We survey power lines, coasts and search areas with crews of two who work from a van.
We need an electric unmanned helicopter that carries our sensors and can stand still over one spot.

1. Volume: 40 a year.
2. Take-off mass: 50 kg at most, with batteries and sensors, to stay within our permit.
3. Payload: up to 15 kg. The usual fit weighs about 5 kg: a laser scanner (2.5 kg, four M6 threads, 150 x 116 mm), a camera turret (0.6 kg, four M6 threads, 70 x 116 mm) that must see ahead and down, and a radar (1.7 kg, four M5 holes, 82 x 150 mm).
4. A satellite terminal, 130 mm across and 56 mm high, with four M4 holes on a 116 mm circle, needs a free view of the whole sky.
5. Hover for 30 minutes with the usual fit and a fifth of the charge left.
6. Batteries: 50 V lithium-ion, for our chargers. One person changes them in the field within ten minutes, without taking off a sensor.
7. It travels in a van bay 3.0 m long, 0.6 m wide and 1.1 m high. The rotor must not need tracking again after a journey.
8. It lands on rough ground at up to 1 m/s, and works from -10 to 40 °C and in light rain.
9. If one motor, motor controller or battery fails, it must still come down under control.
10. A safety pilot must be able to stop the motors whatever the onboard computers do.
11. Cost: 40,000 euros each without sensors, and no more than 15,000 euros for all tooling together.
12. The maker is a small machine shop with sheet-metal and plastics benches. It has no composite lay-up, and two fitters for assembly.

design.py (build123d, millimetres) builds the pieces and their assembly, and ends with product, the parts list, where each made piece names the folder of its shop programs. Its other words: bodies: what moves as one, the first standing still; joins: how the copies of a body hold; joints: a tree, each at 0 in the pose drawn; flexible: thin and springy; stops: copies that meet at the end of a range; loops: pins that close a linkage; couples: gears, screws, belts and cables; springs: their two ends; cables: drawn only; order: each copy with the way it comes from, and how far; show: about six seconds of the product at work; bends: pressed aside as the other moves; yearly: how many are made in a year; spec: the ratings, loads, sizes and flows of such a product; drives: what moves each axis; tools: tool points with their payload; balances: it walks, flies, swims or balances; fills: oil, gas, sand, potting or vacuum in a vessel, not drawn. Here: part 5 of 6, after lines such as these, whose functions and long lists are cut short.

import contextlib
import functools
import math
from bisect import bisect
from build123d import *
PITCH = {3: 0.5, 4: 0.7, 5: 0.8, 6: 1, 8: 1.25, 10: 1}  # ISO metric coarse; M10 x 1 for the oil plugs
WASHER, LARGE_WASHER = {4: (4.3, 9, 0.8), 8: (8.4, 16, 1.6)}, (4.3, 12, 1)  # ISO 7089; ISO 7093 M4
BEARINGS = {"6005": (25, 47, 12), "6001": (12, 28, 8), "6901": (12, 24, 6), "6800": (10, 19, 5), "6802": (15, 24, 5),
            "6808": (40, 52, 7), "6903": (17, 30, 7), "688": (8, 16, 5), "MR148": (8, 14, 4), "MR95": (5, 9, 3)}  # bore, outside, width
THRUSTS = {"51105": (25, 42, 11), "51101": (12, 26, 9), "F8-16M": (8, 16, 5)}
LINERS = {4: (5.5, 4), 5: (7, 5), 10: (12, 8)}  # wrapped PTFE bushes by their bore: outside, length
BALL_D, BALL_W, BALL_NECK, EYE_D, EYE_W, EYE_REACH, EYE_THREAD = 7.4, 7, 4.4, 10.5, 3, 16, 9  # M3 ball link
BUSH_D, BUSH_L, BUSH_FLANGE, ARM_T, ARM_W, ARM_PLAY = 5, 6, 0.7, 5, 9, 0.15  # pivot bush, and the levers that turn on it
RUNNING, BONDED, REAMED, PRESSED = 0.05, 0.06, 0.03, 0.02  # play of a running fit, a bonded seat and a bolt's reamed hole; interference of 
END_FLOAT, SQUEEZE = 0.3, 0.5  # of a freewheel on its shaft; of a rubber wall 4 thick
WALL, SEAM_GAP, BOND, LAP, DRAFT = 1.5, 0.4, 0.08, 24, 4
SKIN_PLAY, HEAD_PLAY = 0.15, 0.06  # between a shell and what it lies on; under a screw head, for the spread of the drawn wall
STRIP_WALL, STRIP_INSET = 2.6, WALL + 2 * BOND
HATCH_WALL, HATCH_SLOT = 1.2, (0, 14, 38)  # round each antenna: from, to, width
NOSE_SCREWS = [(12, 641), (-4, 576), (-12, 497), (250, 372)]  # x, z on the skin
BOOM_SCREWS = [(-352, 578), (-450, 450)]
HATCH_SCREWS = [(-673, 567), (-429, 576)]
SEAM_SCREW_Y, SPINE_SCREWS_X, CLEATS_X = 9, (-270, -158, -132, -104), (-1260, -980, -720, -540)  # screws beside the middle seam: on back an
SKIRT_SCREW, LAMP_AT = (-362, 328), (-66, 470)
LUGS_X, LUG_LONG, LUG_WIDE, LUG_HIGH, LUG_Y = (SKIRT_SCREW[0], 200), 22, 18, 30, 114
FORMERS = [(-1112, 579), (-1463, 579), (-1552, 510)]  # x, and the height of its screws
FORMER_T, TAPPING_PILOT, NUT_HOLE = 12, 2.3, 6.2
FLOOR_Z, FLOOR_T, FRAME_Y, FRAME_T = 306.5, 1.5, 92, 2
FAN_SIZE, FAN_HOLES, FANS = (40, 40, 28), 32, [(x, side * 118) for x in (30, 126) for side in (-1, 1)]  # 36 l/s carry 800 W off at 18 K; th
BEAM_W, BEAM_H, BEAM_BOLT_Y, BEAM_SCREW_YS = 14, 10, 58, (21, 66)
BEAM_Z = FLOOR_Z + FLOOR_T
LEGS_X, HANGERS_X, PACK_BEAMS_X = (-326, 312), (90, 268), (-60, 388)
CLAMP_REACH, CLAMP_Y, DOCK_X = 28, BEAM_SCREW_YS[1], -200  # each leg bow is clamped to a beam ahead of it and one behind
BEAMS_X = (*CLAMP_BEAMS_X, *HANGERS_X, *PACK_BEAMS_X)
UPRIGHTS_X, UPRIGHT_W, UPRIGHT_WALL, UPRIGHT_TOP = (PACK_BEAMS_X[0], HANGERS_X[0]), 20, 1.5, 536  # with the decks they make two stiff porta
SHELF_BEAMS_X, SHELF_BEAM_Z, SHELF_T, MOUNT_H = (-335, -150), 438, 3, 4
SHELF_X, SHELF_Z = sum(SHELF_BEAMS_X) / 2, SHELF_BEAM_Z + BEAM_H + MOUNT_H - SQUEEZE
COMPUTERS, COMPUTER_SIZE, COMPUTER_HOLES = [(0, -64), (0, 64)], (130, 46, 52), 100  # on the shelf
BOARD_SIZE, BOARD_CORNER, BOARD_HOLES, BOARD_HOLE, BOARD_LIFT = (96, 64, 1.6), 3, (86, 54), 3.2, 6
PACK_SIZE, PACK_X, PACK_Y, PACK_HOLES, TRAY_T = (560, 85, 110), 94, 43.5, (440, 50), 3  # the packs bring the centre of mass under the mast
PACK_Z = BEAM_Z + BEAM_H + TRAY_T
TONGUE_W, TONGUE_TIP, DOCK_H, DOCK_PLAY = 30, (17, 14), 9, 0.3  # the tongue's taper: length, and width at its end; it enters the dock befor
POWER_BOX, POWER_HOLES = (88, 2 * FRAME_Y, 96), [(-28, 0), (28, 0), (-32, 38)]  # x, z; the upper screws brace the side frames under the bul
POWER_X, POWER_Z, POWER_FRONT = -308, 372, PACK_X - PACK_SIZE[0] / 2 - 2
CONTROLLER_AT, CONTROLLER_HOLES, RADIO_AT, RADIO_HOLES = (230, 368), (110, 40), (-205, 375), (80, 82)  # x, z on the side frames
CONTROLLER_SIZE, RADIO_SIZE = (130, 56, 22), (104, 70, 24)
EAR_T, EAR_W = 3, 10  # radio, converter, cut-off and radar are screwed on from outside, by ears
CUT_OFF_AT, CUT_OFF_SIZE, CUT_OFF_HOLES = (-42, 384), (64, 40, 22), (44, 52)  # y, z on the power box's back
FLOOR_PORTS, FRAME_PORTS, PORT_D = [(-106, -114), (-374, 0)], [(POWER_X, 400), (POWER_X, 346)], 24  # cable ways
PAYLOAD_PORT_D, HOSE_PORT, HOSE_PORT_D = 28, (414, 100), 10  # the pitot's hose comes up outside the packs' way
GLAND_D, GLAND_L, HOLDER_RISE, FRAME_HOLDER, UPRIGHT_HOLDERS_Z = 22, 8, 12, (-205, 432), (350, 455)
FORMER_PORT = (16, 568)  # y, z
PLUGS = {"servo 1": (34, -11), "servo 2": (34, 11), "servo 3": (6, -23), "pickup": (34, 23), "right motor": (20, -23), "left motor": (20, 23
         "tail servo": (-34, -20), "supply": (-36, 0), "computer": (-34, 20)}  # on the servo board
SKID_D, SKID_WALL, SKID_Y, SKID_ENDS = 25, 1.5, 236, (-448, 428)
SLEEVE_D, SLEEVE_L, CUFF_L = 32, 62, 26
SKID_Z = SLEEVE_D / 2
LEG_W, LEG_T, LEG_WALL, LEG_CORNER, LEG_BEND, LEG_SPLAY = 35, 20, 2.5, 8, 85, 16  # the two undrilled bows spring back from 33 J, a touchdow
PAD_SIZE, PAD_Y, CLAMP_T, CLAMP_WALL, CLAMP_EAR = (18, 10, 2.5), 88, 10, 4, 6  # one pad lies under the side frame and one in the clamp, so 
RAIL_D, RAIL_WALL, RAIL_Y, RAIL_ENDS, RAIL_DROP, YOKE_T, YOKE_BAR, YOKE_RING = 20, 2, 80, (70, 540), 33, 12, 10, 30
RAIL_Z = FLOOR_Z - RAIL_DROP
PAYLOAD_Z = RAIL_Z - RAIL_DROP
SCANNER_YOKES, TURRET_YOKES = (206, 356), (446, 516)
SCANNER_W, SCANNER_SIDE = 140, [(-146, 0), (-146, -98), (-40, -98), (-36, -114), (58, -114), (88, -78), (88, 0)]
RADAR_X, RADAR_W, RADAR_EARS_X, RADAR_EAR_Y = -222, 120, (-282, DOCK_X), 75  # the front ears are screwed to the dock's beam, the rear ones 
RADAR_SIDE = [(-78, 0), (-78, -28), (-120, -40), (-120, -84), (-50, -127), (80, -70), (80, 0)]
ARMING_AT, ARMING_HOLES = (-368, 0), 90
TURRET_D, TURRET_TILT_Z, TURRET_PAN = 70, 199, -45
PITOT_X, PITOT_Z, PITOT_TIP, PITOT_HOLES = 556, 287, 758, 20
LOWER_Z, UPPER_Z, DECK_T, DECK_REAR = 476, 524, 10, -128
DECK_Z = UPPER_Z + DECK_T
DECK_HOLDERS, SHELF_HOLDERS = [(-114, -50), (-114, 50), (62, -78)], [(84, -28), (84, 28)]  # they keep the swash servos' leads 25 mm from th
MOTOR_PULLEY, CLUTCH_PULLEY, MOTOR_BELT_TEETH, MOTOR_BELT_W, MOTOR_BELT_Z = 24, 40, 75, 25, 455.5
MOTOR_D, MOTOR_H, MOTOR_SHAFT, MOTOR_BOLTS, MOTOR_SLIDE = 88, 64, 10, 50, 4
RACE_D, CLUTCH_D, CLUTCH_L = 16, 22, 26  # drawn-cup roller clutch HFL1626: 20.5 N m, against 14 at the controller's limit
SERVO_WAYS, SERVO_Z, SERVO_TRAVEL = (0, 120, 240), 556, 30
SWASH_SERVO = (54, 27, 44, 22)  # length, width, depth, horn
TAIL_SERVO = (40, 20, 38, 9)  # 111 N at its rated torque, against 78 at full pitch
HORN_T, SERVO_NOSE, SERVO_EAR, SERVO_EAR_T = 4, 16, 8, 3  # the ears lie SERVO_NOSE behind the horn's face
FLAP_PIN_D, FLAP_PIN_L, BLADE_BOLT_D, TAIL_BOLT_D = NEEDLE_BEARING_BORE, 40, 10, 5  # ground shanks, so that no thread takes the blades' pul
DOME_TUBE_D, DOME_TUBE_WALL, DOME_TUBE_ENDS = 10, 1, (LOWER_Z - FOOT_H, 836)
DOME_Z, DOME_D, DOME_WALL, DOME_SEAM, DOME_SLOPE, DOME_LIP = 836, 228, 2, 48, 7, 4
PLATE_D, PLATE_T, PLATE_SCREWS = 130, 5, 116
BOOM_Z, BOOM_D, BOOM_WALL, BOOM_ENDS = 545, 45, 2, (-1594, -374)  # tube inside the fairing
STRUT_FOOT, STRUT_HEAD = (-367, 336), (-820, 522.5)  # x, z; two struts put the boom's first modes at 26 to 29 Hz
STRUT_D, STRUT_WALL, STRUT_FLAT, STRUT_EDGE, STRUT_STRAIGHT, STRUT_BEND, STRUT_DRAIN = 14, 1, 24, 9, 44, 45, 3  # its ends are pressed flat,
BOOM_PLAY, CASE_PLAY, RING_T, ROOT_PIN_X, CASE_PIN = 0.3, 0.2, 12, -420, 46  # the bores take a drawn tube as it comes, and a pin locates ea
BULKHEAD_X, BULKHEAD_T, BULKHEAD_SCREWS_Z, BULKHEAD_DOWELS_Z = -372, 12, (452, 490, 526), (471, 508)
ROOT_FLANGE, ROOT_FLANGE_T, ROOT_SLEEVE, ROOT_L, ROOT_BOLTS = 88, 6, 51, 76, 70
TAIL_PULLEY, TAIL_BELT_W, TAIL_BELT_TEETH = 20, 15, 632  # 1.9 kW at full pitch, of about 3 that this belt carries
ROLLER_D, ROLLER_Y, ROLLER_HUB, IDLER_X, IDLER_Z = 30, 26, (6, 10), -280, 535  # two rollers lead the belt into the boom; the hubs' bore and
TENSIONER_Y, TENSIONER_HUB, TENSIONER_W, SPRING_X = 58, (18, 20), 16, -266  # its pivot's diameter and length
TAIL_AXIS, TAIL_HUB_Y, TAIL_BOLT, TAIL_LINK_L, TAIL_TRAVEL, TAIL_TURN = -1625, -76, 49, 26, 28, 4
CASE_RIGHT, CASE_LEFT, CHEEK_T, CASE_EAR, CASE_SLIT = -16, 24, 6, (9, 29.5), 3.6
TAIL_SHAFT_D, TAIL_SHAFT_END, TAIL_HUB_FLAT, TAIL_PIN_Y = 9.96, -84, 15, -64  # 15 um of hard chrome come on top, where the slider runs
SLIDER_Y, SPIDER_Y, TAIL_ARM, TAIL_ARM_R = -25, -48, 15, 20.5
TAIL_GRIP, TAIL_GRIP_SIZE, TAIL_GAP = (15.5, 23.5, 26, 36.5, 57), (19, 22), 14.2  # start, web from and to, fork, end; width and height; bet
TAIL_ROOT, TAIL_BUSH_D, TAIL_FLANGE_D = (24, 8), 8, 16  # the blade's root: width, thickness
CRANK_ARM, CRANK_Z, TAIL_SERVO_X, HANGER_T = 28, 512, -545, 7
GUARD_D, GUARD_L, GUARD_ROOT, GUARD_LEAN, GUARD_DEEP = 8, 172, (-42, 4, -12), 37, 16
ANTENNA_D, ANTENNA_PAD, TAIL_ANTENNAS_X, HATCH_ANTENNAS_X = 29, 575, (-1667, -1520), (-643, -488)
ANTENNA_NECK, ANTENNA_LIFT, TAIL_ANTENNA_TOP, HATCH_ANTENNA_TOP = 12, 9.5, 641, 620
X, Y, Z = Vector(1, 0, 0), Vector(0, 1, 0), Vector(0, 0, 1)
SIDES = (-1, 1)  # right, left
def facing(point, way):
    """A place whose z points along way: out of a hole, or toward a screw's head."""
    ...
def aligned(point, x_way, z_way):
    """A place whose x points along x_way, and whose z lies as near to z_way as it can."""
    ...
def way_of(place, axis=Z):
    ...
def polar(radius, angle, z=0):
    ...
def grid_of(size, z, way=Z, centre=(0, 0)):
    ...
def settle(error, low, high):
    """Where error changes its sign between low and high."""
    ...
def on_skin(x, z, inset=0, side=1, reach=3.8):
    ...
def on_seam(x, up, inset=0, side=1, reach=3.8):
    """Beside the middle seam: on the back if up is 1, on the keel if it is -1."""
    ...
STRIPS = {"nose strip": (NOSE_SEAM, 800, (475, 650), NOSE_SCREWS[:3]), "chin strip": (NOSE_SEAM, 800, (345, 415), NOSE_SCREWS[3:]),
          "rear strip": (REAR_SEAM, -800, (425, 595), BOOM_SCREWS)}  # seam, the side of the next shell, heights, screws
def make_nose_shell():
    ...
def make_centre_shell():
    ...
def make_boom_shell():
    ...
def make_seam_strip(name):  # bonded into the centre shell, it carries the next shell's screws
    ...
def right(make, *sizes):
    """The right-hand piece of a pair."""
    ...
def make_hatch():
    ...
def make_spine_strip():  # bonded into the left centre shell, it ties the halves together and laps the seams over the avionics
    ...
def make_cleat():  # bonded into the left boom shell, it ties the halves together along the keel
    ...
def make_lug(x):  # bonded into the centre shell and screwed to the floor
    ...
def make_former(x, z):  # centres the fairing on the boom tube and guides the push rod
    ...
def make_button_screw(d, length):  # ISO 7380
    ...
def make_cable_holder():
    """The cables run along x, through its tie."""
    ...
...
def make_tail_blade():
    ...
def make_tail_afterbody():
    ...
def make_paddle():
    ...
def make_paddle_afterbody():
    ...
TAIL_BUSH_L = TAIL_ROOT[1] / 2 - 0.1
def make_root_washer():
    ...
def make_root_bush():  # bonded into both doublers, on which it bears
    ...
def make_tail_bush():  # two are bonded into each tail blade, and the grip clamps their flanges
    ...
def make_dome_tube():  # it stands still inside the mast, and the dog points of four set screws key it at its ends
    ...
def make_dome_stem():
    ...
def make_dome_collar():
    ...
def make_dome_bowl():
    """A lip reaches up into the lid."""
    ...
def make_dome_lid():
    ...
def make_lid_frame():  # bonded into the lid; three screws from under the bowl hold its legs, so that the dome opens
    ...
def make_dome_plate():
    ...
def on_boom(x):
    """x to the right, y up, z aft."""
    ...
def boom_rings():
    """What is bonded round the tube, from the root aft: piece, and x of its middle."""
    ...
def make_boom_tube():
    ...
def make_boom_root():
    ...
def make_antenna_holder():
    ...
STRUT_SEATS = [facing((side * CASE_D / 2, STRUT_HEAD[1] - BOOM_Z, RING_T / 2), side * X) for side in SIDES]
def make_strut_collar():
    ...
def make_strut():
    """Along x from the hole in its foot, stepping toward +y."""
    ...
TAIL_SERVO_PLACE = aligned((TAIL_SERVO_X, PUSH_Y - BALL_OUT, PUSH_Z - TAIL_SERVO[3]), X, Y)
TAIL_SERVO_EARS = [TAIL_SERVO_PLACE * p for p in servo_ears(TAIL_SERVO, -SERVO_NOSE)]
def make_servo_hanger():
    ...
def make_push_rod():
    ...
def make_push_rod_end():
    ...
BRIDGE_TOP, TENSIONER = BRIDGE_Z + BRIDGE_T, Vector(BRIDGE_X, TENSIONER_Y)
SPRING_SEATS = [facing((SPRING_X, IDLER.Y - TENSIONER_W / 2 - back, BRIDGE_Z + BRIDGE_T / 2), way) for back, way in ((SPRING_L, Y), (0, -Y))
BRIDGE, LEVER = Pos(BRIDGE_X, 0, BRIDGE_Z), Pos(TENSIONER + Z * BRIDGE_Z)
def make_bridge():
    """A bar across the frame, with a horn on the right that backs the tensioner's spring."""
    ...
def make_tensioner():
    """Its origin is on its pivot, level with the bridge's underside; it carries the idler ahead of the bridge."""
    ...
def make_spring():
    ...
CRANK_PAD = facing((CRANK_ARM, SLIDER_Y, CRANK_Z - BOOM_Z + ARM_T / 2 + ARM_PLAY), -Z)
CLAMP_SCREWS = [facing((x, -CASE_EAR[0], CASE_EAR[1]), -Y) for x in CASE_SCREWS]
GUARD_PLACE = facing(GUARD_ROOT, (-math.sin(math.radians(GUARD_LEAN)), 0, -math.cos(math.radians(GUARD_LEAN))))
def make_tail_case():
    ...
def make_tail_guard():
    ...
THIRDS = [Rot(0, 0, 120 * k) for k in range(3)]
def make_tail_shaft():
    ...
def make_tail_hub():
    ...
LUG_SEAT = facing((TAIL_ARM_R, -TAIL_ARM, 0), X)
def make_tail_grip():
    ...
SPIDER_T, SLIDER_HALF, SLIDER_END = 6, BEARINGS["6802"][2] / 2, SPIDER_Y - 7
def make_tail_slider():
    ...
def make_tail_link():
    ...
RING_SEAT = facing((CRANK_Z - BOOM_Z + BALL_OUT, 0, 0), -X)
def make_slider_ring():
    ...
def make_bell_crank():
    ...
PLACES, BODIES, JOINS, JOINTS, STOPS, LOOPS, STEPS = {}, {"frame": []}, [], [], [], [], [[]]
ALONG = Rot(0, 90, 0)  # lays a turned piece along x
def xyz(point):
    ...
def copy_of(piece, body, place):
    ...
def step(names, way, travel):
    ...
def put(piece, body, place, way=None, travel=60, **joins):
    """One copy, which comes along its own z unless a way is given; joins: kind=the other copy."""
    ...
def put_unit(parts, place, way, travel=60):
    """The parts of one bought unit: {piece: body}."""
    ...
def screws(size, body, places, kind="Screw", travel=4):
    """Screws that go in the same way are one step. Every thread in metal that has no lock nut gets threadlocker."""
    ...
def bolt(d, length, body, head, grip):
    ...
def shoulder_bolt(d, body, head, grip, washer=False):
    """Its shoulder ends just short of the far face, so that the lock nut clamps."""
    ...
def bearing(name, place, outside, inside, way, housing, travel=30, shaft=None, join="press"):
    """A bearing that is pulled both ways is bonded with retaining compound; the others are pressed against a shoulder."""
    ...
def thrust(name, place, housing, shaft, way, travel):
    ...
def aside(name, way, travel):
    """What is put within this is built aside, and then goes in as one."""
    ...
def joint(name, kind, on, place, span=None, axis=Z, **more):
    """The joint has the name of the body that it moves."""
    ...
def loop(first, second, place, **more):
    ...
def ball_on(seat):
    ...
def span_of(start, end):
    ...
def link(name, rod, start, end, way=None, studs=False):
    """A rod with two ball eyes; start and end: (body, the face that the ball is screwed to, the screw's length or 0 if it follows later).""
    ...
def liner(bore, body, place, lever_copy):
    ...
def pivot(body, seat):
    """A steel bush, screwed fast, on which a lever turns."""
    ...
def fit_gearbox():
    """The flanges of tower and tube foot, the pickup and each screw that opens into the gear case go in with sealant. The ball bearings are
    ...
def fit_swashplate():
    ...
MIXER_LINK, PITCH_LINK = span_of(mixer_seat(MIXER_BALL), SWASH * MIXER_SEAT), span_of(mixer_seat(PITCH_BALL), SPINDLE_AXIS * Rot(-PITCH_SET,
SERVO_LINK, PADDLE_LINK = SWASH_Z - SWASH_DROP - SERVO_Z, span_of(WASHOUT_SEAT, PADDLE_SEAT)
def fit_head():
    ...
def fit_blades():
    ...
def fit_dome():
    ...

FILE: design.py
def fit_floor():
    floor = put("Floor", "frame", Pos(0, 0, FLOOR_Z))
    for x, y in spots_of(RADAR_SCREWS[:2], (RADAR_X, 0)):
        put("Clinch nut M5", "frame", Pos(x, y, BEAM_Z), travel=5, press=floor)
    put("Grommet", "frame", Pos(*FLOOR_PORTS[0], FLOOR_Z), travel=8)
    put("Hose grommet", "frame", Pos(*HOSE_PORT, FLOOR_Z), travel=8)
    under = lambda x, drop, y=BEAM_BOLT_Y: [facing((x, side * y, FLOOR_Z - drop), -Z) for side in SIDES]
    for x in BEAMS_X:
        put("Cross beam", "frame", Pos(x, 0, BEAM_Z), travel=15)
    screws("M6x10", "frame", [place for x in PACK_BEAMS_X for place in under(x, 0)])
    for x, end in zip(LEGS_X, SIDES):
        with aside("front legs" if end > 0 else "rear legs", -Z, 30):
            bow = put("Leg bow", "frame", aligned((x, 0, LEG_TOP), Y, X))
            for side in SIDES:
                put("Skid sleeve", "frame", aligned((x - end * SLEEVE_L / 2, side * SKID_Y, SKID_Z), Z, end * X), Y * side * math.tan(math.radians(LEG_SPLAY)) - Z, 20, weld=bow)  # TIG
                for y, up in ((PAD_Y, 1), (CLAMP_Y, -1)):
                    put("Leg pad", "frame", aligned((x, side * y, LEG_TOP + up * LEG_T / 2), X, up * Z), travel=5, glue=bow)
        for side in SIDES:
            put("Leg clamp", "frame", aligned((x, side * CLAMP_Y + CLAMP_T / 2, FLOOR_Z), X, -Y), -Z, 30)
        screws("M5x16", "frame", [place for way in SIDES for place in under(x + way * CLAMP_REACH, CLAMP_EAR, CLAMP_Y)])
    for side in SIDES:
        skid = put("Skid", "frame", aligned((SKID_ENDS[0], side * SKID_Y, SKID_Z), Z, X), travel=820)
        for x, leg, end in zip(SKID_ENDS, LEGS_X, SIDES):
            put("Skid cuff", "frame", facing((leg + end * SLEEVE_L / 2, side * SKID_Y, SKID_Z), end * X), travel=100, press=skid)
            put("Tube plug", "frame", facing((x, side * SKID_Y, SKID_Z), end * X), travel=16, press=skid)
            bolt(5, 40, "frame", facing((leg, side * (SKID_Y + SLEEVE_D / 2), SKID_Z), side * Y), SLEEVE_D)
    for x in HANGERS_X:
        put("Yoke", "frame", aligned((x + YOKE_T / 2, 0, FLOOR_Z), Y, -X), -Z, 10)
        screws("M6x20", "frame", under(x, YOKE_BAR))
    for piece, x, taps, size in (("Arming box", ARMING_AT[0], ARMING_TAPS, "M4x10"), ("Pitot", PITOT_X, PITOT_TAPS, "M4x10")):
        put(piece, "frame", Pos(x, 0, FLOOR_Z), -Z, 10)
        screws(size, "frame", [Pos(x, 0, BEAM_Z) * p for p in taps])


def fasten(side, *names):
    """Screws through a side frame; the longer ones take an upright with them."""
    spots = [spot for name in names for spot in FRAME_SCREWS[name]]
    heads = lambda wall: [facing((x, side * (FRAME_Y + FRAME_T + wall), z), side * Y) for x, z in spots if (x in UPRIGHTS_X) == bool(wall)]
    screws("M4x10", "frame", heads(0))
    screws("M4x12", "frame", heads(UPRIGHT_WALL), travel=UPRIGHT_W + 4)


def frame_dowels(name, piece):
    for side in SIDES:
        for x, z in FRAME_DOWELS[name]:
            put("Dowel 4x10", "frame", facing((x, side * (FRAME_Y - DOWEL_DEEP), z), side * Y), travel=12, press=piece)


def fit_side_frame(side, *names):
    hand, face = "left" if side > 0 else "right", lambda x, z, out=0: aligned((x, side * (FRAME_Y + FRAME_T + out), z), X, side * Y)
    with aside(f"{hand} frame", side * Y, 30):
        frame = put("Side frame", "frame", Pos(0, side * FRAME_Y + (side > 0) * FRAME_T, 0) * Rot(90, 0, 0))
        put("Cable holder", "frame", face(*FRAME_HOLDER), travel=10, glue=frame)
        put("Edge guard", "frame", Pos(0, side * FRAME_Y + (side > 0) * FRAME_T, 0) * Rot(90, 0, 0), side * Y, 8)
        for place in RADIO_SCREWS:
            put("Clinch nut M4", "frame", face(*RADIO_AT) * place * Pos(0, 0, -EAR_T - FRAME_T) * Rot(180, 0, 0), travel=5, press=frame)
        put("Motor controller", "frame", face(*CONTROLLER_AT), travel=10)
        screws("M4x10", "frame", [face(*CONTROLLER_AT) * p * Pos(0, 0, FRAME_T) for p in CONTROLLER_TAPS])
    uprights = [put("Upright", "frame", aligned((x, side * (FRAME_Y + FRAME_T), BEAM_Z), side * X, Z), side * Y, 10) for x in UPRIGHTS_X]
    fasten(side, *names)
    put("Radio" if side > 0 else "Converter", "frame", face(*RADIO_AT), travel=10)
    screws("M4x8", "frame", [face(*RADIO_AT) * p for p in RADIO_SCREWS])
    for x, upright in zip(UPRIGHTS_X, uprights):
        for z in UPRIGHT_HOLDERS_Z:
            put("Cable holder", "frame", face(x, z, UPRIGHT_W), travel=10, glue=upright)


BULKHEAD = aligned((BULKHEAD_X + BULKHEAD_T, 0, BOOM_Z), -Y, -X)
BULKHEAD_HOLDER = aligned((BULKHEAD_X, 60, BOOM_Z - 4), Z, -X)


def fit_frame():
    """Each thing is located on the right side frame and screwed to it before the next one comes."""
    fit_side_frame(-1, "floor")
    for x, z in INNER_BEAMS:
        put("Cross beam", "frame", Pos(x, 0, z), Y, 200)
        screws("M4x10", "frame", [facing((x, -FRAME_Y - FRAME_T, z + BEAM_H / 2), -Y)])
    dock = Pos(DOCK_X, 0, BEAM_Z + BEAM_H)
    put("Tray dock", "frame", dock, travel=20)
    screws("M5x16", "frame", [dock * Pos(x, y, DOCK_H) for x, y in DOCK_SCREWS])
    put("Power box", "frame", Pos(POWER_X, 0, POWER_Z), Y, 200)
    fasten(-1, "power box")
    with aside("bulkhead", Y, 200):
        frame_dowels("bulkhead", put("Bulkhead", "frame", BULKHEAD))
    fasten(-1, "bulkhead")
    with aside("gearbox", Y, 200):
        fit_gearbox()
    fasten(-1, "gearbox")
    fit_side_frame(1, "floor", "beams", "power box", "bulkhead", "gearbox")
    put("Cut-off receiver", "frame", cut_off := Pos(POWER_X, 0, POWER_Z) * CUT_OFF, travel=10)
    screws("M4x10", "frame", [cut_off * p for p in grid_of(CUT_OFF_HOLES, EAR_T)])
    for x, y in FANS:
        put("Fan", "frame", fan := Pos(x, y, BEAM_Z), travel=30)
        for place in FAN_SCREWS:
            bolt(3, 35, "frame", fan * place, FAN_SIZE[2] + FLOOR_T)


def fit_avionics():
    shelf, top = Pos(SHELF_X, 0, SHELF_Z), Pos(SHELF_X, 0, SHELF_Z + SHELF_T)
    step([copy_of("Rubber mount", "frame", shelf * Pos(x, y, SQUEEZE - MOUNT_H)) for x, y in SHELF_SCREWS], Z, 10)
    with aside("avionics", Z, 100):
        board = put("Shelf", "frame", shelf)
        for x, y in SHELF_HOLDERS:
            put("Cable holder", "frame", top * Pos(x, y), travel=10, glue=board)
        for piece, (x, y) in zip(("Mission computer", "Flight computer"), COMPUTERS):
            put(piece, "frame", top * Pos(x, y), travel=10)
            screws("M4x10", "frame", [shelf * Pos(x, y) * p for p in COMPUTER_TAPS])
        step([copy_of("Standoff", "frame", top * Pos(x, y)) for x, y in BOARD_SCREWS], Z, 10)
        put("Servo board", "frame", top * Pos(0, 0, BOARD_LIFT))
        screws("M3x6", "frame", [top * Pos(x, y, BOARD_LIFT + BOARD_SIZE[2]) for x, y in BOARD_SCREWS])
    step([copy_of("Rubber mount", "frame", top * Pos(x, y)) for x, y in SHELF_SCREWS], Z, 10)
    step([copy_of("Shoulder screw 6x10", "frame", top * Pos(x, y, MOUNT_H - SQUEEZE)) for x, y in SHELF_SCREWS], Z, 24)


def fit_packs():
    for side in SIDES:
        tray = Pos(PACK_X, side * PACK_Y, PACK_Z - TRAY_T)
        with aside("left pack" if side > 0 else "right pack", X, 620):
            put("Tray", "frame", tray)
            put("Battery pack", "frame", tray * Pos(0, 0, TRAY_T), travel=10)
            screws("M4x8", "frame", [tray * p for p in PACK_TAPS], "Sunk screw")
        screws("M5x12", "frame", [tray * Pos(x, y, TRAY_T) for x, y in TRAY_SCREWS], "Thumb screw")


def fit_payloads():
    put("Radar", "frame", radar := Pos(RADAR_X, 0, FLOOR_Z), -Z, 10)
    screws("M5x12", "frame", [radar * p for p in RADAR_SCREWS])
    for name, xs in (("scanner", SCANNER_YOKES), ("turret", TURRET_YOKES)):
        place = Pos(sum(xs) / 2, 0, PAYLOAD_Z)
        with aside(name, -Z, 70):
            if name == "scanner":
                put_unit({"Scanner": "frame", "Scanner heat sink": "frame"}, place, Z)
            else:
                pan = place * Rot(0, 0, TURRET_PAN)
                tilt = pan * Pos(0, 0, TURRET_TILT)
                step([copy_of("Turret base", "frame", place), copy_of("Turret fork", "pan", pan), copy_of("Turret camera", "tilt", tilt), copy_of("Turret lenses", "tilt", tilt)], Z, 60)
                joint("pan", "hinge", "frame", pan)
                joint("tilt", "hinge", "pan", tilt, (-20, 90), Y)
            for x in xs:
                put("Yoke", "frame", aligned((x - YOKE_T / 2, 0, PAYLOAD_Z), Y, X), Z, 50)
            screws("M6x20" if name == "scanner" else "M6x16", "frame", [place * Pos(0, 0, YOKE_BAR) * p for p in yoke_taps(xs)])
    for side in SIDES:
        with aside("left rail" if side > 0 else "right rail", X, 480):
            rail = put("Rail", "frame", facing((RAIL_ENDS[0], side * RAIL_Y, RAIL_Z), X))
            for x, end in zip(RAIL_ENDS, SIDES):
                put("Rail plug", "frame", facing((x, side * RAIL_Y, RAIL_Z), end * X), travel=16, press=rail)
    screws("M5x5", "frame", [yoke * p * Pos(0, 0, 5) for yoke in PLACES["Yoke"] for p in YOKE_SCREWS], "Set screw")


CASE = Pos(TAIL_AXIS, 0, BOOM_Z)
TAIL = aligned(CASE.position, Z, Y) * Rot(0, 0, -TAIL_TURN)
CRANK = Pos(TAIL_AXIS + CRANK_ARM, SLIDER_Y, CRANK_Z - ARM_T / 2)


def tail_grip(third):
    place = lambda pitch: third * Pos(0, 0, TAIL_HUB_Y) * Rot(-pitch, 0, 0)
    return TAIL * place(settle(lambda a: span_of(place(a) * LUG_SEAT, third * Pos(0, 0, SPIDER_Y) * LUG_SEAT) - TAIL_LINK_L, -20, 20))

def fit_tail():
    case = put("Tail case", "frame", CASE)
    bearing("688", TAIL * Pos(0, 0, CASE_RIGHT), "frame", "tail rotor", -Y, case)
    bearing("688", TAIL * Pos(0, 0, CASE_LEFT - BEARINGS["688"][2]), "frame", "tail rotor", Y, case)
    pulley = put("Tail pulley", "tail rotor", TAIL, Z, 45)
    put("Tail shaft", "tail rotor", TAIL * Pos(0, 0, TAIL_SHAFT_END), -Y, 45)
    joint("tail rotor", "hinge", "frame", TAIL, axis=-Z)
    put("Dowel 3x16", "tail rotor", TAIL * pulley_pin(TAIL_BELT_W) * Pos(0, 0, -8), travel=20, press=pulley)
    put("Washer M4", "tail rotor", TAIL * Pos(0, 0, CASE_LEFT), travel=5)
    screws("M4x6", "tail rotor", [TAIL * Pos(0, 0, CASE_LEFT + WASHER[4][2])], "Button screw")
    put("Tail guard", "frame", CASE * GUARD_PLACE * Pos(0, 0, -GUARD_DEEP), travel=20, glue=case)
    liner(BUSH_D, "bell crank", CRANK * facing((0, 0, ARM_T), -Z), put("Bell crank", "bell crank", CRANK, -Z, 20))
    pivot("frame", CASE * CRANK_PAD)
    joint("bell crank", "hinge", "frame", CRANK, (-9, 9))
    return case


def fit_tail_rotor():
    ring = aligned(CASE.position + Y * SLIDER_Y, Z, Y)
    with aside("tail slider", -Y, 70):
        holder = put("Slider ring", "slider ring", ring)
        race = bearing("6802", ring * Pos(0, 0, -SLIDER_HALF), "slider ring", "tail slider", Y, holder, join="glue")
        slider = put("Tail slider", "tail slider", TAIL * Pos(0, 0, SLIDER_END), -Y, 15, glue=race)
        for end, way in ((SLIDER_END + LINERS[10][1], -Z), (SLIDER_Y + SLIDER_HALF - LINERS[10][1], Z)):
            liner(10, "tail slider", TAIL * facing((0, 0, end), way), slider)
    put("Steel ball", "slider ring", ball_on(ring * RING_SEAT), travel=10)
    screws("M3x12", "slider ring", [ring * RING_SEAT * Pos(0, 0, BALL_W)])
    joint("tail slider", "slide", "tail rotor", ring, (-4.3, 4.3))
    joint("slider ring", "hinge", "tail slider", ring)
    loop("bell crank", "slider ring", facing(ball_on(ring * RING_SEAT).position, X), type="slot", along=xyz(Z))
    hub = put("Tail hub", "tail rotor", TAIL * Pos(0, 0, TAIL_SHAFT_END), -Y, 30)
    put("Dowel 3x16", "tail rotor", TAIL * facing((0, -8, TAIL_PIN_Y), Y), travel=20, press=hub)
    for k, third in enumerate(THIRDS, 1):
        body, grip = f"tail grip {k}", tail_grip(third)
        at, out = (lambda r: grip * Pos(r, 0, 0) * ALONG), way_of(grip, X)
        with aside(body, out, 10):
            housing = put("Tail grip", body, grip)
            for reach in (TAIL_GRIP[0] + BEARINGS["MR148"][2], TAIL_GRIP[0]):
                bearing("MR148", at(reach), body, "tail rotor", -out, housing)
            thrust("F8-16M", at(TAIL_GRIP[2]), body, "tail rotor", out, 35)
            put("Shoulder screw 8x16", "tail rotor", at(TAIL_GRIP[2] + THRUSTS["F8-16M"][2]), travel=52)
            put("Shim", "tail rotor", at(TAIL_HUB_FLAT), -out, 10)
        joint(body, "hinge", "tail rotor", at(TAIL_HUB_FLAT), (-18, 18))
        lug, spider = grip * LUG_SEAT, TAIL * third * Pos(0, 0, SPIDER_Y) * LUG_SEAT
        put("Tail link", f"tail link {k}", aligned(lug.position + out * ARM_PLAY, spider.position - lug.position, out), travel=10)
        pivot(body, lug)
        pivot("tail slider", spider)
        joint(f"tail link {k}", "hinge", "tail slider", spider, (-5, 5))
        loop(f"tail link {k}", body, lug)
        root = grip * Pos(TAIL_BOLT, 0, 0)
        with aside(f"tail blade {k}", out, 25):
            blade = put("Tail blade", body, root)
            put("Tail afterbody", body, root, way_of(root, Y), 20, glue=blade)
            for side in SIDES:
                put("Tail bush", body, root * facing((0, 0, side * (TAIL_ROOT[1] / 2 - TAIL_BUSH_L)), side * Z), travel=8, glue=blade)
        shoulder_bolt(TAIL_BOLT_D, body, grip * Pos(TAIL_BOLT, 0, TAIL_GRIP_SIZE[1] / 2), TAIL_GRIP_SIZE[1])


def fit_boom():
    root, horn, crank = BULKHEAD * Pos(0, 0, BULKHEAD_T), TAIL_SERVO_PLACE * Rot(0, 0, -90), CRANK * facing((0, CRANK_ARM, 0), -Z)
    for place in ROOT_DOWELS:
        put("Dowel 5x16", "frame", BULKHEAD * place * Pos(0, 0, 2), travel=20, press="Bulkhead-1")
    with aside("boom", -X, 20):
        socket = put("Boom root", "frame", root)
        boom = put("Boom tube", "frame", on_boom(BOOM_ENDS[1]), travel=80, glue=socket)  # epoxy paste, buttered on where each piece will sit
        pin = lambda length, x, way=Y: put(f"Dowel 3x{length}", "frame", facing(Vector(x, 0, BOOM_Z) + way * (BOOM_D / 2 - BOOM_WALL + 0.2), way), travel=25, press=boom)
        pin(6, ROOT_PIN_X)
        for piece, x in boom_rings():
            thickness = {"Antenna holder": RING_T, "Strut collar": RING_T, "Servo hanger": HANGER_T}.get(piece)
            put(piece, "frame", on_boom(x + thickness / 2) if thickness else Pos(), -X, x - BOOM_ENDS[0] + 30, glue=boom)
            pin(6 if thickness else 10, x)
        pin(6, TAIL_AXIS + CASE_PIN, Z)  # it stands in the tail case's slit
        step([copy_of("Tail servo", "frame", TAIL_SERVO_PLACE), copy_of("Tail servo horn", "tail servo", horn)], Y, 40)
        screws("M3x8", "frame", TAIL_SERVO_EARS)
        joint("tail servo", "hinge", "frame", TAIL_SERVO_PLACE, (-TAIL_TRAVEL, TAIL_TRAVEL))
        link("push rod", "Push rod", ("tail servo", horn * Pos(TAIL_SERVO[3], 0, 0), 10), ("bell crank", crank, 0), -X, True)
        with aside("tail", -X, 35):
            JOINS.append([fit_tail(), boom, "clamp"])
        screws("M3x16", "frame", [CASE * p for p in CLAMP_SCREWS])
        screws("M3x12", "bell crank", [crank * Pos(0, 0, BALL_W)])
    for place in ROOT_SCREWS:
        screw = copy_of("Screw M6x16", "frame", root * Pos(0, 0, ROOT_FLANGE_T) * place)
        STEPS[-1].append({"put": [screw], "path": [xyz(-20 * X), xyz(way_of(root, place.position) * 5)]})
    for side, seat in zip(SIDES[::-1], STRUT_SEATS):
        foot, reach = Vector(STRUT_FOOT[0], side * FRAME_Y, STRUT_FOOT[1]), Vector(STRUT_HEAD[0] - STRUT_FOOT[0], 0, STRUT_HEAD[1] - STRUT_FOOT[1])
        strut = copy_of("Boom strut", "frame", aligned(foot - Y * side * STRUT_WALL, reach, reach.cross(-side * Y)))
        STEPS[-1].append({"put": [strut], "path": [xyz(-13 * (X + Z)), xyz(-30 * X)]})
        bolt(5, 12, "frame", facing(foot + Y * side * FRAME_T, side * Y), FRAME_T + 2 * STRUT_WALL)
        screws("M5x10", "frame", [on_boom(STRUT_HEAD[0] + RING_T / 2) * seat * Pos(0, 0, 2 * STRUT_WALL)])
    put("Cable holder", "frame", BULKHEAD_HOLDER, travel=10, glue="Bulkhead-1")


def fit_tail_belt():
    def roller(piece, name, body, centre, foot, screw):
        step([copy_of(f"{piece} hub", body, Pos(centre + Z * foot)), copy_of(piece, name, Pos(centre + Z * BOOM_Z))], Z, 10)
        screws(screw, body, [Pos(centre + Z * ROLLER_TOP)])
        joint(name, "hinge", body, Pos(centre + Z * BOOM_Z))

    pivot_seat, (_, length) = Pos(TENSIONER + Z * BRIDGE_TOP), TENSIONER_HUB
    with aside("belt bridge", Z, 60):
        put("Belt bridge", "frame", BRIDGE)
        screws("M5x8", "frame", SPRING_SEATS[:1])
        with aside("tensioner", Z, 40):
            arm = put("Tensioner", "tensioner", LEVER)
            screws("M5x8", "tensioner", SPRING_SEATS[1:])
            for place in (pivot_seat * facing((0, 0, 0.2 + LINERS[10][1]), -Z), pivot_seat * Pos(0, 0, length - 0.2 - LINERS[10][1])):
                liner(10, "tensioner", place, arm)
        put("Shoulder screw 10x20", "frame", pivot_seat * Pos(0, 0, length), travel=35)
        joint("tensioner", "hinge", "frame", pivot_seat, (-4, 4), holds_by="load")
        roller("Belt idler", "idler", "tensioner", IDLER, IDLER_Z, "M6x30")
        for hand, centre in zip(("right", "left"), ROLLERS):
            roller("Belt roller", f"{hand} roller", "frame", centre, BRIDGE_TOP, "M6x40")
    for side in SIDES:
        fasten(side, "bridge")
    STEPS[-1].append({"put": [copy_of("Tail belt", "frame", Pos(0, 0, BOOM_Z))], "in_place": "threaded"})  # it is laid round the tail pulley before the shaft goes in, and drawn through the boom; without the spring it has 12 mm of slack
    put("Tensioner spring", "frame", SPRING_SEATS[0], X, 25)


def fit_skin():
    hands, here, halves = list(zip(SIDES, ("Right", "Left"))), Pos(), {}

    def anchor_nuts(places, sheet):
        for place in places:
            put("Anchor nut", "frame", place, -way_of(place), 5, glue=sheet)

    def half(name, side, hand):
        halves.setdefault(name, []).append(put(f"{hand} {name}", "frame", here, side * Y, 200))
        JOINS.extend([[*halves[name], "glue"]] * (side > 0 and name == "nose shell"))  # the cowl is one piece; the other halves come off sideways
        return halves[name][-1]

    for side, hand in hands:
        with aside(f"{hand.lower()} centre", side * Y, 200):
            shell = half("centre shell", side, hand)
            for name, (*_, spots) in STRIPS.items():
                with aside(f"{hand.lower()} {name}", -side * Y, 60):
                    anchor_nuts([on_skin(*spot, STRIP_INSET + STRIP_WALL + BOND, side, -4) for spot in spots], put(f"{hand} {name}", "frame", here, glue=shell))
            if side > 0:
                with aside("spine", -Y - Z, 40):
                    spine = put("Spine strip", "frame", here, glue=shell)
                    anchor_nuts([on_seam(x, 1, STRIP_INSET + STRIP_WALL + BOND, s, -4) for x in SPINE_SCREWS_X for s in SIDES], spine)
            for name in ("rear lug", "front lug"):
                put(f"{hand} {name}", "frame", here, Z * 0.3 - side * Y, 30, glue=shell)
            screws("2.9x13", "frame", [on_skin(*SKIRT_SCREW, -HEAD_PLAY, side, 2.8)], "Tapping screw")
            lamp = on_skin(*LAMP_AT, side=side, reach=7)
            put("Lamp", "frame", aligned(lamp.position, X - way_of(lamp) * way_of(lamp).X, way_of(lamp)), travel=12, glue=shell)
    screws("2.9x13", "frame", [facing((x, side * LUG_Y, FLOOR_Z), -Z) for x in LUGS_X for side in SIDES], "Tapping screw")
    screws("M4x8", "frame", [on_seam(x, 1, -HEAD_PLAY, side) for x in SPINE_SCREWS_X for side in SIDES], "Button screw")
    for side, hand in hands:
        with aside(f"{hand.lower()} fairing", side * Y, 200):
            shell = half("boom shell", side, hand)
            anchor_nuts([on_skin(*spot, WALL, side, -4) for spot in HATCH_SCREWS], shell)
            for seat in [on_seam(x, -1, WALL + BOND, reach=-6) for x in CLEATS_X if side > 0]:
                inward = -Vector(way_of(seat).X, 0, way_of(seat).Z)
                put("Cleat", "frame", aligned((seat.position.X, 0, seat.position.Z), Y.cross(inward), inward), travel=10, glue=shell)
        screws("M4x8", "frame", [on_skin(*spot, side=side) for spot in BOOM_SCREWS], "Button screw")
        screws("2.9x9.5", "frame", [on_skin(*spot, side=side, reach=2.8) for spot in FORMERS], "Tapping screw")
    screws("2.9x6.5", "frame", [on_seam(x, -1, -HEAD_PLAY, side, 2.8) for x in CLEATS_X for side in SIDES], "Tapping screw")
    put("Hatch", "frame", here)
    screws("M4x8", "frame", [on_skin(*spot, -SKIN_PLAY - HATCH_WALL - 2 * HEAD_PLAY, side) for spot in HATCH_SCREWS for side in SIDES], "Button screw")
    for piece, xs in (("Link antenna", HATCH_ANTENNAS_X), ("Navigation antenna", TAIL_ANTENNAS_X)):
        step([copy_of(piece, "frame", Pos(x, 0, ANTENNA_PAD)) for x in xs], Z, 50)
    with aside("nose", X, 500):
        for side, hand in hands:
            half("nose shell", side, hand)
    for seat in [on_skin(*spot, -HEAD_PLAY, side, WASHER[4][1] / 2) for spot in NOSE_SCREWS for side in SIDES]:
        put("Washer M4", "frame", seat, travel=5)
        screws("M4x10", "frame", [seat * Pos(0, 0, WASHER[4][2])], "Button screw")


def put_together():
    fit_floor()
    fit_frame()
    fit_swashplate()
    fit_head()
    fit_dome()
    fit_avionics()
    fit_boom()
    fit_tail_belt()
    fit_packs()
    fit_payloads()
    fit_skin()
    fit_tail_rotor()
    fit_blades()


def copies(piece, shape):
    return [place * shape for place in PLACES[piece]]


# ================================================================ cables
def cable(d, colour, start, leaving, *points):
    """From start, through points, to the last of them; the very last item is the way in which it arrives."""
    run = [Vector(p) for p in (start, *points[:-1])]
    ways = [leaving, *[(b - p).normalized() + (p - a).normalized() for a, p, b in zip(run, run[1:], run[2:])], points[-1]]
    return {"d": d, "finish": f"{colour} rubber", "through": [["frame", xyz(p), xyz(Vector(way).normalized())] for p, way in zip(run, ways)]}


def socket(size, at, side, end):
    """Of a unit on a side frame."""
    return Vector(at[0] + end * (size[0] / 2 + 6), side * (FRAME_Y + FRAME_T + size[2] / 2), at[1])


def held(place, across=0, up=0):
    """Two points of a lead in a cable holder's tie."""
    return [(place * Pos(x, across, HOLDER_RISE + up)).position for x in (-10, 10)]


def harness():
    plug = {name: Vector(SHELF_X + x, y, SHELF_Z + SHELF_T + BOARD_LIFT + BOARD_SIZE[2]) for name, (x, y) in PLUGS.items()}
    computer = lambda side, end: Vector(SHELF_X + end * (COMPUTER_SIZE[0] / 2 + 6), side * COMPUTERS[1][1], SHELF_Z + SHELF_T + COMPUTER_SIZE[2] / 2)
    above = lambda name, rise=22: plug[name] + Z * rise
    converter, radio = [socket(RADIO_SIZE, RADIO_AT, -1, end) for end in SIDES], [socket(RADIO_SIZE, RADIO_AT, 1, end) for end in SIDES]
    port, poles, wires = Vector(*FLOOR_PORTS[0], FLOOR_Z), (("red", 1), ("black", -1)), []
    tied = lambda s, x, z, out=UPRIGHT_W: [(x + dx, s * (FRAME_Y + FRAME_T + out + HOLDER_RISE), z) for dx in (-10, 10)]
    on_shelf, on_deck = [Pos(SHELF_X + x, y, SHELF_Z + SHELF_T) for x, y in SHELF_HOLDERS], [Pos(x, y, DECK_Z) for x, y in DECK_HOLDERS]
    across = lambda dz: [(-134, -120, 412), (-154, -120, 470), (-154, -80, 492 + dz), (-152, 0, 492 + dz), (-154, 80, 492 + dz), (-146, 120, 466)]  # from the converter to the left side
    for s, hand, motor in zip(SIDES, ("right", "left"), MOTORS):
        rear, front = [socket(CONTROLLER_SIZE, CONTROLLER_AT, s, end) for end in SIDES]
        for colour, k in poles:
            z = FRAME_PORTS[0][1] + 4 * k
            ties = tied(s, FRAME_HOLDER[0], FRAME_HOLDER[1] + 3.5 * k, 0) + [p for x in UPRIGHTS_X for p in tied(s, x, UPRIGHT_HOLDERS_Z[1] + 3.5 * k)]
            wires.append(cable(6.5, colour, (POWER_X, s * (FRAME_Y + GLAND_L), z), s * Y, (-276, s * 124, z + 18), *ties, rear + Vector(-22, s * 12, 56 + 4 * k), rear + Vector(-30, s * 4, 12 + 4 * k), rear + Z * 3.5 * k, X))
        for k, (d, colour) in enumerate(((6.5, "red"), (6.5, "yellow"), (6.5, "black"), (3, "grey"))):
            shift, base = 7 * k - 10, motor + polar(MOTOR_D / 2, s * (9 * k - 13), LOWER_Z + DECK_T + 5)
            wires.append(cable(d, colour, base, X, (306, s * (68 + shift), 474), (343 + shift / 2, s * (108 + shift), 424), (337, s * (110 + shift), 386), front + Y * s * shift * 0.6, -X))
        top = Vector(CONTROLLER_AT[0] - 45, rear.Y, CONTROLLER_AT[1] + CONTROLLER_SIZE[1] / 2)
        wires.append(cable(3, "grey", plug[f"{hand} motor"], Z, above(f"{hand} motor", 30) + X * 16, (-168, s * 36, 498), (-154, s * 70, 502), (-150, s * 106, 498), (-80, s * 122, 438), (104, s * 122, 436), (170, s * 107, 426), top, -Z))
        for k, (x, y) in enumerate(fan for fan in FANS if s * fan[1] > 0):
            ties = [p for at in UPRIGHTS_X[:k + 1] for p in tied(s, at, UPRIGHT_HOLDERS_Z[0] - 3 - 2 * k)]
            wires.append(cable(2, "black", converter[1] + Vector(0, -2 * s - k, 4), X, *across(3 + 2 * k) * (s > 0), *ties, (x - 14, y + s * 14, BEAM_Z + FAN_SIZE[2]), -Z))
        lamp = on_skin(*LAMP_AT, side=s, reach=7) * Pos(0, 0, -8)
        wires.append(cable(2.5, "black", plug["lamps"] + Y * s * 1.3, Z, above("lamps", 28) + Vector(16, s * 8), (-166, s * 38, 494), (-150, s * 110, 488), lamp.position - way_of(lamp) * 22, lamp.position, way_of(lamp)))
    # The leads of the swash servos and the pickup stay low under the tail belt, and are tied to the shelf and to the upper deck on both sides of it.
    under_belt = lambda name, k, side, up=0: [above(name, 20) + X * 12, *held(on_shelf[k], side, up), (-138, DECK_HOLDERS[k][1] * 0.9 + side, 500 + up), (-137, DECK_HOLDERS[k][1] + side, 532 + up), *held(on_deck[k], side, up)]
    round_servo = lambda out: [(-84, -72 - out, 550), (-58, -108 - out, 552), (-8, -108 - out, 552)]
    ways = ([*under_belt("servo 1", 0, 3), *round_servo(0), *held(on_deck[2]), (112, -58, 552), (120, -10, 556)], [*under_belt("servo 2", 1, 0), (-88, 76, 552), (-70, 99, 556)],
            [*under_belt("servo 3", 0, -3), (-84, -76, 555), (-56, -104, 557)])
    for k, (way, via) in enumerate(zip(SERVO_WAYS, ways), 1):
        back = servo_place(way) * Pos(MOUNT_MIDDLE, 0, -HORN_T - 1.5 - SWASH_SERVO[2])
        wires.append(cable(3, "black", plug[f"servo {k}"], Z, *via, back.position, way_of(back)))
    wires.append(cable(3, "grey", plug["pickup"], Z, *under_belt("pickup", 0, 0, 3), *round_servo(4), (22, -76, 560), (*PICKUP_AT, DECK_Z + 4), -Z))
    end = (TAIL_SERVO_PLACE * Pos(TAIL_SERVO[0] - TAIL_SERVO[1] / 2, 0, -TAIL_SERVO[2])).position
    wires.append(cable(3, "black", plug["tail servo"], Z, above("tail servo") - X * 20, (-366, -30, 482), (-450, -38, 490), end, -X))
    wires.append(cable(3, "grey", plug["computer"], Z, above("computer") - X * 18, (-334, 40, 486), computer(1, -1), X))
    wires.append(cable(3, "grey", computer(1, -1) - Z * 3, -X, (-344, 50, 468), (-353, 40, 444), (-346, 30, POWER_Z + POWER_BOX[2] / 2), -Z))
    cut_off = [(Pos(POWER_X, 0, POWER_Z) * CUT_OFF * Pos(end * (CUT_OFF_SIZE[0] / 2 + 6), 0, CUT_OFF_SIZE[2] / 2)).position for end in SIDES]
    wires.append(cable(4, "black", (FLOOR_PORTS[1][0], 0, FLOOR_Z + GLAND_L), Z, (-374, 12, 345), (-368, 16, 372), cut_off[1] - Z * 3.5, -Y))
    wires.append(cable(4, "black", cut_off[1] + Z * 2, Y, (-372, 22, 388), (-370, 42, 388), (POWER_X - POWER_BOX[0] / 2, 48, 388), X))
    wires.append(cable(3, "grey", computer(1, -1) - Y * 3, -X, (-342, 52, 474), (-353, 34, 450), (-356, 22, 432), (-364, 14, 402), cut_off[1] + Z * 5, -Y))
    for colour, k in poles:
        wires.append(cable(3.5, colour, (POWER_X, -FRAME_Y - GLAND_L, FRAME_PORTS[1][1] + 2 * k), -Y, (-292, -116, 360 + 2 * k), converter[0] + Z * 2 * k, X))
        wires.append(cable(4, colour, converter[1] + Z * 3 + Y * 2 * k, X, (-124, -108 + 3 * k, 420), (-146, -110 + 3 * k, 470 + 4 * k), (-158 + 3 * k, -84, 502), (-166 + 3 * k, -36, 502), (-210, -4 + 2.5 * k, 498),
                           above("supply", 26) + Vector(16, 2.5 * k), plug["supply"] + Y * 2.5 * k, -Z))
        radar = Vector(RADAR_X + RADAR_SIDE[-1][0] + 12, -36, FLOOR_Z + RADAR_SOCKETS + 2.5 * k)
        wires.append(cable(4.5, colour, converter[1] + Vector(0, 2.5 * k, -3), X, port + Vector(-7, 3 * k, 30), port + Vector(-7, 3 * k, 0), (-100 + 3 * k, -84, 250 + 3 * k), (-104, -46, 246 + 5 * k), radar, -X))
    for side, via in ((-1, [(-128, -112, 410), (-146, -114, 462), (-152, -92, 482)]), (1, [*across(-4)[:3], (-148, 30, 488)])):
        wires.append(cable(3.5, "black", converter[1] - Y * 4, X, *via, computer(side, 1), -X))
    wires.append(cable(3.5, "black", converter[1] + Vector(0, -4, 3), X, *across(0), (-126, 114, 404), radio[1] + Y * 4, -X))
    wires.append(cable(4, "black", computer(1, 1) - Z * 3, X, (-150, 88, 478), (-140, 110, 452), (-128, 108, 400), radio[1], -X))
    wires.append(cable(3, "grey", computer(1, -1) + Z * 3, -X, (-338, 40, 494), (-338, -40, 494), computer(-1, -1), X))
    scanner, turret = Vector(sum(SCANNER_YOKES) / 2 + SCANNER_SIDE[0][0], -30, PAYLOAD_Z - 14), Vector(TURRET_YOKES[0] + 7, -30, PAYLOAD_Z + 26)
    down = [(-146, -100, 478), (-122, -122, 420), port + Vector(6, 0, 30)]
    for k, via, end in ((-1, [(-40, -62, 262), (20, -50, 234), (80, -40, 232)], scanner), (1, [(-36, -56, 278), (24, -48, 244), (70, -46, 250), (130, -46, 284), (300, -46, 276), (420, -36, 272)], turret)):
        wires.append(cable(5, "black", computer(-1, 1) + Z * 3 * k, X, *[Vector(p) + Y * 3 * k for p in down], port + Vector(6, 3 * k, -4), *via, end, X))
        wires.append(cable(4, "black", converter[1] + Vector(0, 2.5 * k, -5), X, *[port + Vector(0, 3.5 + 4.5 * k, rise) for rise in (30, -4)], *[Vector(p) + Y * 6 for p in via], end + Y * 6, X))
    wires.append(cable(3.5, "black", computer(-1, 1) - Y * 3, X, *[Vector(p) + Vector(-5, -6) for p in down[:2]], port + Vector(0, -7, 30), port + Vector(0, -7, -4), (-92, -80, 270), (-102, -14, 260), radar + Y * 36, -X))
    for k, (d, start, via) in enumerate(((4, computer(-1, 1), []), (3, converter[1] + Vector(0, 3, 4), [(-130, -110, 412), (-150, -108, 466), (-148, -80, 478)]))):
        off = (X + Y) * (2.5 * k - 1.1)
        wires.append(cable(d, "black", start, X, *via, *[Vector(p) + off for p in [(-135, -44, 468), (-96, -12, 450), (-24, 0, 436), *[(0, 0, DOME_TUBE_ENDS[0] + rise) for rise in (-4, 4, 20)], (0, 0, DOME_Z + DOME_WALL + PLATE_T)]], Z))
    ties = [p for x in UPRIGHTS_X for p in tied(1, x, UPRIGHT_HOLDERS_Z[0] + 2)][::-1]
    wires.append(cable(4, "clear", (PITOT_X - 8, 0, 297), -X, (510, 18, 297), (450, 80, 296), (426, 96, 290), *[(*HOSE_PORT, FLOOR_Z + rise) for rise in (-5, 7)], (398, 110, 338), (340, 128, 350), (200, 128, 352),
                       *ties, (-112, 128, 376), (-128, 124, 420), (-146, 112, 474), (-150, 84, 488), computer(1, 1) + Z * 3, -X))
    # The antennas' leads are tied behind the bulkhead and pass its window, well under the tail belt.
    for k, (x, s) in enumerate(zip((*TAIL_ANTENNAS_X, *HATCH_ANTENNAS_X), (1, -1, 1, 1))):
        y, z, tail, off = s * FORMER_PORT[0], FORMER_PORT[1], x in TAIL_ANTENNAS_X, 3 * k - 4.5
        along = [(at, y, z) for at in (x + 26, *[f[0] + side * FORMER_T for f in FORMERS[::-1] if f[0] > x + 40 for side in SIDES], -760, -720)] if tail else []
        over = [(x + 50 if x == HATCH_ANTENNAS_X[0] else -520, s * 30, 566)] * (x != HATCH_ANTENNAS_X[1]) + [(-460, -20, 578), (-432, 8, 582)] * (s < 0) + [(-406, 40 + off, 576)]
        home = [(-338, 60, 482), computer(1, -1), X] if tail else [(-336, 72, 486 + off), (-312, 89, 494), (-298, 100, 486), (-290, 112, 440), radio[0], X]
        wires.append(cable(2.5, "black", (x + (ANTENNA_NECK if tail else ANTENNA_D) / 2, 0, ANTENNA_PAD + 2), X, *along, *over, *held(BULKHEAD_HOLDER, off)[::-1], (-382, 58 + off, 500), (-366, 56 + off, 484), *home))
    return wires

def female(d, depth, places):
    return [{"male": False, "d": d, "pitch": PITCH[d], "from": xyz(p.position), "to": xyz((p * Pos(0, 0, -depth)).position)} for p in places]


def male(d, length, drop=0):
    return [{"male": True, "d": d, "pitch": PITCH[d], "from": [0, 0, -drop], "to": [0, 0, -drop - length]}]


def made(folder, material, finish, threads=None):
    return {"folder": folder, "material": material, "finish": finish} | ({"threads": threads} if threads else {})


def unit(name, finish, material, grams, threads=None):
    return {"bought": name, "finish": finish, "material": material, "grams": grams} | ({"threads": threads} if threads else {})


if __name__ == "__main__":
    put_together()
    assembly = Compound(children=[
        *copies("Left nose shell", make_nose_shell()),  # Left nose shell
        *copies("Left centre shell", make_centre_shell()),  # Left centre shell
        *copies("Left boom shell", make_boom_shell()),  # Left boom shell
        *copies("Left nose strip", make_seam_strip("nose strip")),  # Left nose strip
        *copies("Left chin strip", make_seam_strip("chin strip")),  # Left chin strip
        *copies("Left rear strip", make_seam_strip("rear strip")),  # Left rear strip
        *copies("Left rear lug", make_lug(LUGS_X[0])),  # Left rear lug
        *copies("Left front lug", make_lug(LUGS_X[1])),  # Left front lug
        *copies("Right nose shell", right(make_nose_shell)),  # Right nose shell
        *copies("Right centre shell", right(make_centre_shell)),  # Right centre shell
        *copies("Right boom shell", right(make_boom_shell)),  # Right boom shell
        *copies("Right nose strip", right(make_seam_strip, "nose strip")),  # Right nose strip
        *copies("Right chin strip", right(make_seam_strip, "chin strip")),  # Right chin strip
        *copies("Right rear strip", right(make_seam_strip, "rear strip")),  # Right rear strip
        *copies("Right rear lug", right(make_lug, LUGS_X[0])),  # Right rear lug
        *copies("Right front lug", right(make_lug, LUGS_X[1])),  # Right front lug
        *copies("Hatch", make_hatch()),  # Hatch
        *copies("Spine strip", make_spine_strip()),  # Spine strip
        *copies("Cleat", make_cleat()),  # Cleat
        *copies("Former 1", make_former(*FORMERS[0])),  # Former 1
        *copies("Former 2", make_former(*FORMERS[1])),  # Former 2
        *copies("Former 3", make_former(*FORMERS[2])),  # Former 3
        *copies("Floor", make_floor()),  # Floor
        *copies("Side frame", make_side_frame()),  # Side frame
        *copies("Upright", make_upright()),  # Upright
        *copies("Cross beam", make_beam()),  # Cross beam
        *copies("Shelf", make_shelf()),  # Shelf
        *copies("Tray", make_tray()),  # Tray
        *copies("Tray dock", make_dock()),  # Tray dock
        *copies("Servo board", make_board()),  # Servo board
        *copies("Bulkhead", make_bulkhead()),  # Bulkhead
        *copies("Leg bow", make_bow()),  # Leg bow
        *copies("Leg clamp", make_leg_clamp()),  # Leg clamp
        *copies("Skid sleeve", make_sleeve()),  # Skid sleeve
        *copies("Skid", make_skid()),  # Skid
        *copies("Rail", make_rail()),  # Rail
        *copies("Yoke", make_yoke()),  # Yoke
        *copies("Lower deck", make_lower_deck()),  # Lower deck
        *copies("Upper deck", make_upper_deck()),  # Upper deck
        *copies("Post", make_post()),  # Post
        *copies("Tower", make_tower()),  # Tower
        *copies("Mast", make_mast()),  # Mast
        *copies("Gear hub", make_gear_hub()),  # Gear hub
        *copies("Gear ring", make_gear_ring()),  # Gear ring
        *copies("Gear case", make_gear_case()),  # Gear case
        *copies("Pinion", make_pinion()),  # Pinion
        *copies("Take-off pinion", make_take_off()),  # Take-off pinion
        *copies("Clutch spacer", make_clutch_spacer()),  # Clutch spacer
        *copies("Shaft washer", make_shaft_washer()),  # Shaft washer
        *copies("Belt guard", make_belt_guard()),  # Belt guard
        *copies("Tube foot", make_tube_foot()),  # Tube foot
        *copies("Servo mount", make_servo_mount()),  # Servo mount
        *copies("Swash guide", make_swash_guide()),  # Swash guide
        *copies("Inner swash ring", make_inner_ring()),  # Inner swash ring
        *copies("Outer swash ring", make_outer_ring()),  # Outer swash ring
        *copies("Pivot bush", make_bush()),  # Pivot bush
        *copies("Washout base", make_washout_base()),  # Washout base
        *copies("Washout arm", make_washout_arm()),  # Washout arm
        *copies("Gimbal ring", make_gimbal()),  # Gimbal ring
        *copies("Seesaw", make_seesaw()),  # Seesaw
        *copies("Stabiliser bar", make_bar()),  # Stabiliser bar
        *copies("Mixer", make_mixer()),  # Mixer
        *copies("Hub", make_hub()),  # Hub
        *copies("Hub plate", make_hub_plate()),  # Hub plate
        *copies("Drive pin", make_drive_pin()),  # Drive pin
        *copies("Spindle", make_spindle()),  # Spindle
        *copies("Damper washer", make_damper_washer()),  # Damper washer
        *copies("Thrust seat", make_thrust_seat()),  # Thrust seat
        *copies("Thrust cap", make_thrust_cap()),  # Thrust cap
        *copies("Blade grip", make_grip()),  # Blade grip
        *copies("Pitch arm", make_pitch_arm()),  # Pitch arm
        *copies("Blade", make_blade()),  # Blade
        *copies("Blade afterbody", make_afterbody()),  # Blade afterbody
        *copies("Tail blade", make_tail_blade()),  # Tail blade
        *copies("Tail afterbody", make_tail_afterbody()),  # Tail afterbody
        *copies("Tail bush", make_tail_bush()),  # Tail bush
        *copies("Paddle", make_paddle()),  # Paddle
        *copies("Paddle afterbody", make_paddle_afterbody()),  # Paddle afterbody
        *copies("Root washer", make_root_washer()),  # Root washer
        *copies("Root doubler", make_doubler()),  # Root doubler
        *copies("Root bush", make_root_bush()),  # Root bush
        *copies("Dome tube", make_dome_tube()),  # Dome tube
        *copies("Dome stem", make_dome_stem()),  # Dome stem
        *copies("Dome collar", make_dome_collar()),  # Dome collar
        *copies("Dome bowl", make_dome_bowl()),  # Dome bowl
        *copies("Dome lid", make_dome_lid()),  # Dome lid
        *copies("Lid frame", make_lid_frame()),  # Lid frame
        *copies("Dome plate", make_dome_plate()),  # Dome plate
        *copies("Boom tube", make_boom_tube()),  # Boom tube
        *copies("Boom root", make_boom_root()),  # Boom root
        *copies("Boom strut", make_strut()),  # Boom strut
        *copies("Strut collar", make_strut_collar()),  # Strut collar
        *copies("Antenna holder", make_antenna_holder()),  # Antenna holder
        *copies("Servo hanger", make_servo_hanger()),  # Servo hanger
        *copies("Push rod", make_push_rod()),  # Push rod
        *copies("Push rod end", make_push_rod_end()),  # Push rod end
        *copies("Belt bridge", make_bridge()),  # Belt bridge
        *copies("Tensioner", make_tensioner()),  # Tensioner
        *copies("Tensioner spring", make_spring()),  # Tensioner spring
        *copies("Tail case", make_tail_case()),  # Tail case
        *copies("Tail guard", make_tail_guard()),  # Tail guard
        *copies("Tail shaft", make_tail_shaft()),  # Tail shaft
        *copies("Tail hub", make_tail_hub()),  # Tail hub
        *copies("Tail grip", make_tail_grip()),  # Tail grip
        *copies("Tail slider", make_tail_slider()),  # Tail slider
        *copies("Tail link", make_tail_link()),  # Tail link
        *copies("Slider ring", make_slider_ring()),  # Slider ring
        *copies("Bell crank", make_bell_crank()),  # Bell crank
        *copies("Servo rod", make_link_rod(SERVO_LINK)),  # Servo rod
        *copies("Mixer rod", make_link_rod(MIXER_LINK)),  # Mixer rod
        *copies("Pitch rod", make_link_rod(PITCH_LINK)),  # Pitch rod
        *copies("Paddle rod", make_link_rod(PADDLE_LINK)),  # Paddle rod
        *copies("Anchor nut", make_anchor_nut()),  # Anchor nut
        *copies("Arming box", make_arming_box()),  # Arming box
        *copies("Battery pack", make_pack()),  # Battery pack
        *copies("Bearing 688 inner", make_bearing("688", True)),  # Bearing 688 inner
        *copies("Bearing 688 outer", make_bearing("688", False)),  # Bearing 688 outer
        *copies("Bearing 6001 inner", make_bearing("6001", True)),  # Bearing 6001 inner
        *copies("Bearing 6001 outer", make_bearing("6001", False)),  # Bearing 6001 outer
        *copies("Bearing 6005 inner", make_bearing("6005", True)),  # Bearing 6005 inner
        *copies("Bearing 6005 outer", make_bearing("6005", False)),  # Bearing 6005 outer
        *copies("Bearing 6800 inner", make_bearing("6800", True)),  # Bearing 6800 inner
        *copies("Bearing 6800 outer", make_bearing("6800", False)),  # Bearing 6800 outer
        *copies("Bearing 6802 inner", make_bearing("6802", True)),  # Bearing 6802 inner
        *copies("Bearing 6802 outer", make_bearing("6802", False)),  # Bearing 6802 outer
        *copies("Bearing 6808 inner", make_bearing("6808", True)),  # Bearing 6808 inner
        *copies("Bearing 6808 outer", make_bearing("6808", False)),  # Bearing 6808 outer
        *copies("Bearing 6901 inner", make_bearing("6901", True)),  # Bearing 6901 inner
        *copies("Bearing 6901 outer", make_bearing("6901", False)),  # Bearing 6901 outer
        *copies("Bearing 6903 inner", make_bearing("6903", True)),  # Bearing 6903 inner
        *copies("Bearing 6903 outer", make_bearing("6903", False)),  # Bearing 6903 outer
        *copies("Bearing MR95 inner", make_bearing("MR95", True)),  # Bearing MR95 inner
        *copies("Bearing MR95 outer", make_bearing("MR95", False)),  # Bearing MR95 outer
        *copies("Bearing MR148 inner", make_bearing("MR148", True)),  # Bearing MR148 inner
        *copies("Bearing MR148 outer", make_bearing("MR148", False)),  # Bearing MR148 outer
        *copies("Belt idler", make_pulley(TAIL_PULLEY, TAIL_BELT_W, ROLLER_HUB[1] + RUNNING)),  # Belt idler
        *copies("Belt idler hub", make_roller_hub(IDLER_Z)),  # Belt idler hub
        *copies("Belt roller", make_roller()),  # Belt roller
        *copies("Belt roller hub", make_roller_hub(BRIDGE_TOP)),  # Belt roller hub
        *copies("Breather", make_breather()),  # Breather
        *copies("Button screw M4x6", make_button_screw(4, 6)),  # Button screw M4x6
        *copies("Button screw M4x8", make_button_screw(4, 8)),  # Button screw M4x8
        *copies("Button screw M4x10", make_button_screw(4, 10)),  # Button screw M4x10
        *copies("Button screw M5x12", make_button_screw(5, 12)),  # Button screw M5x12
        *copies("Cable holder", make_cable_holder()),  # Cable holder
        *copies("Circlip", make_circlip()),  # Circlip
        *copies("Clinch nut M4", make_clinch_nut(4)),  # Clinch nut M4
        *copies("Clinch nut M5", make_clinch_nut(5)),  # Clinch nut M5
        *copies("Clutch pulley", make_pulley(CLUTCH_PULLEY, MOTOR_BELT_W, CLUTCH_D - 2 * PRESSED)),  # Clutch pulley
        *copies("Collar", make_collar()),  # Collar
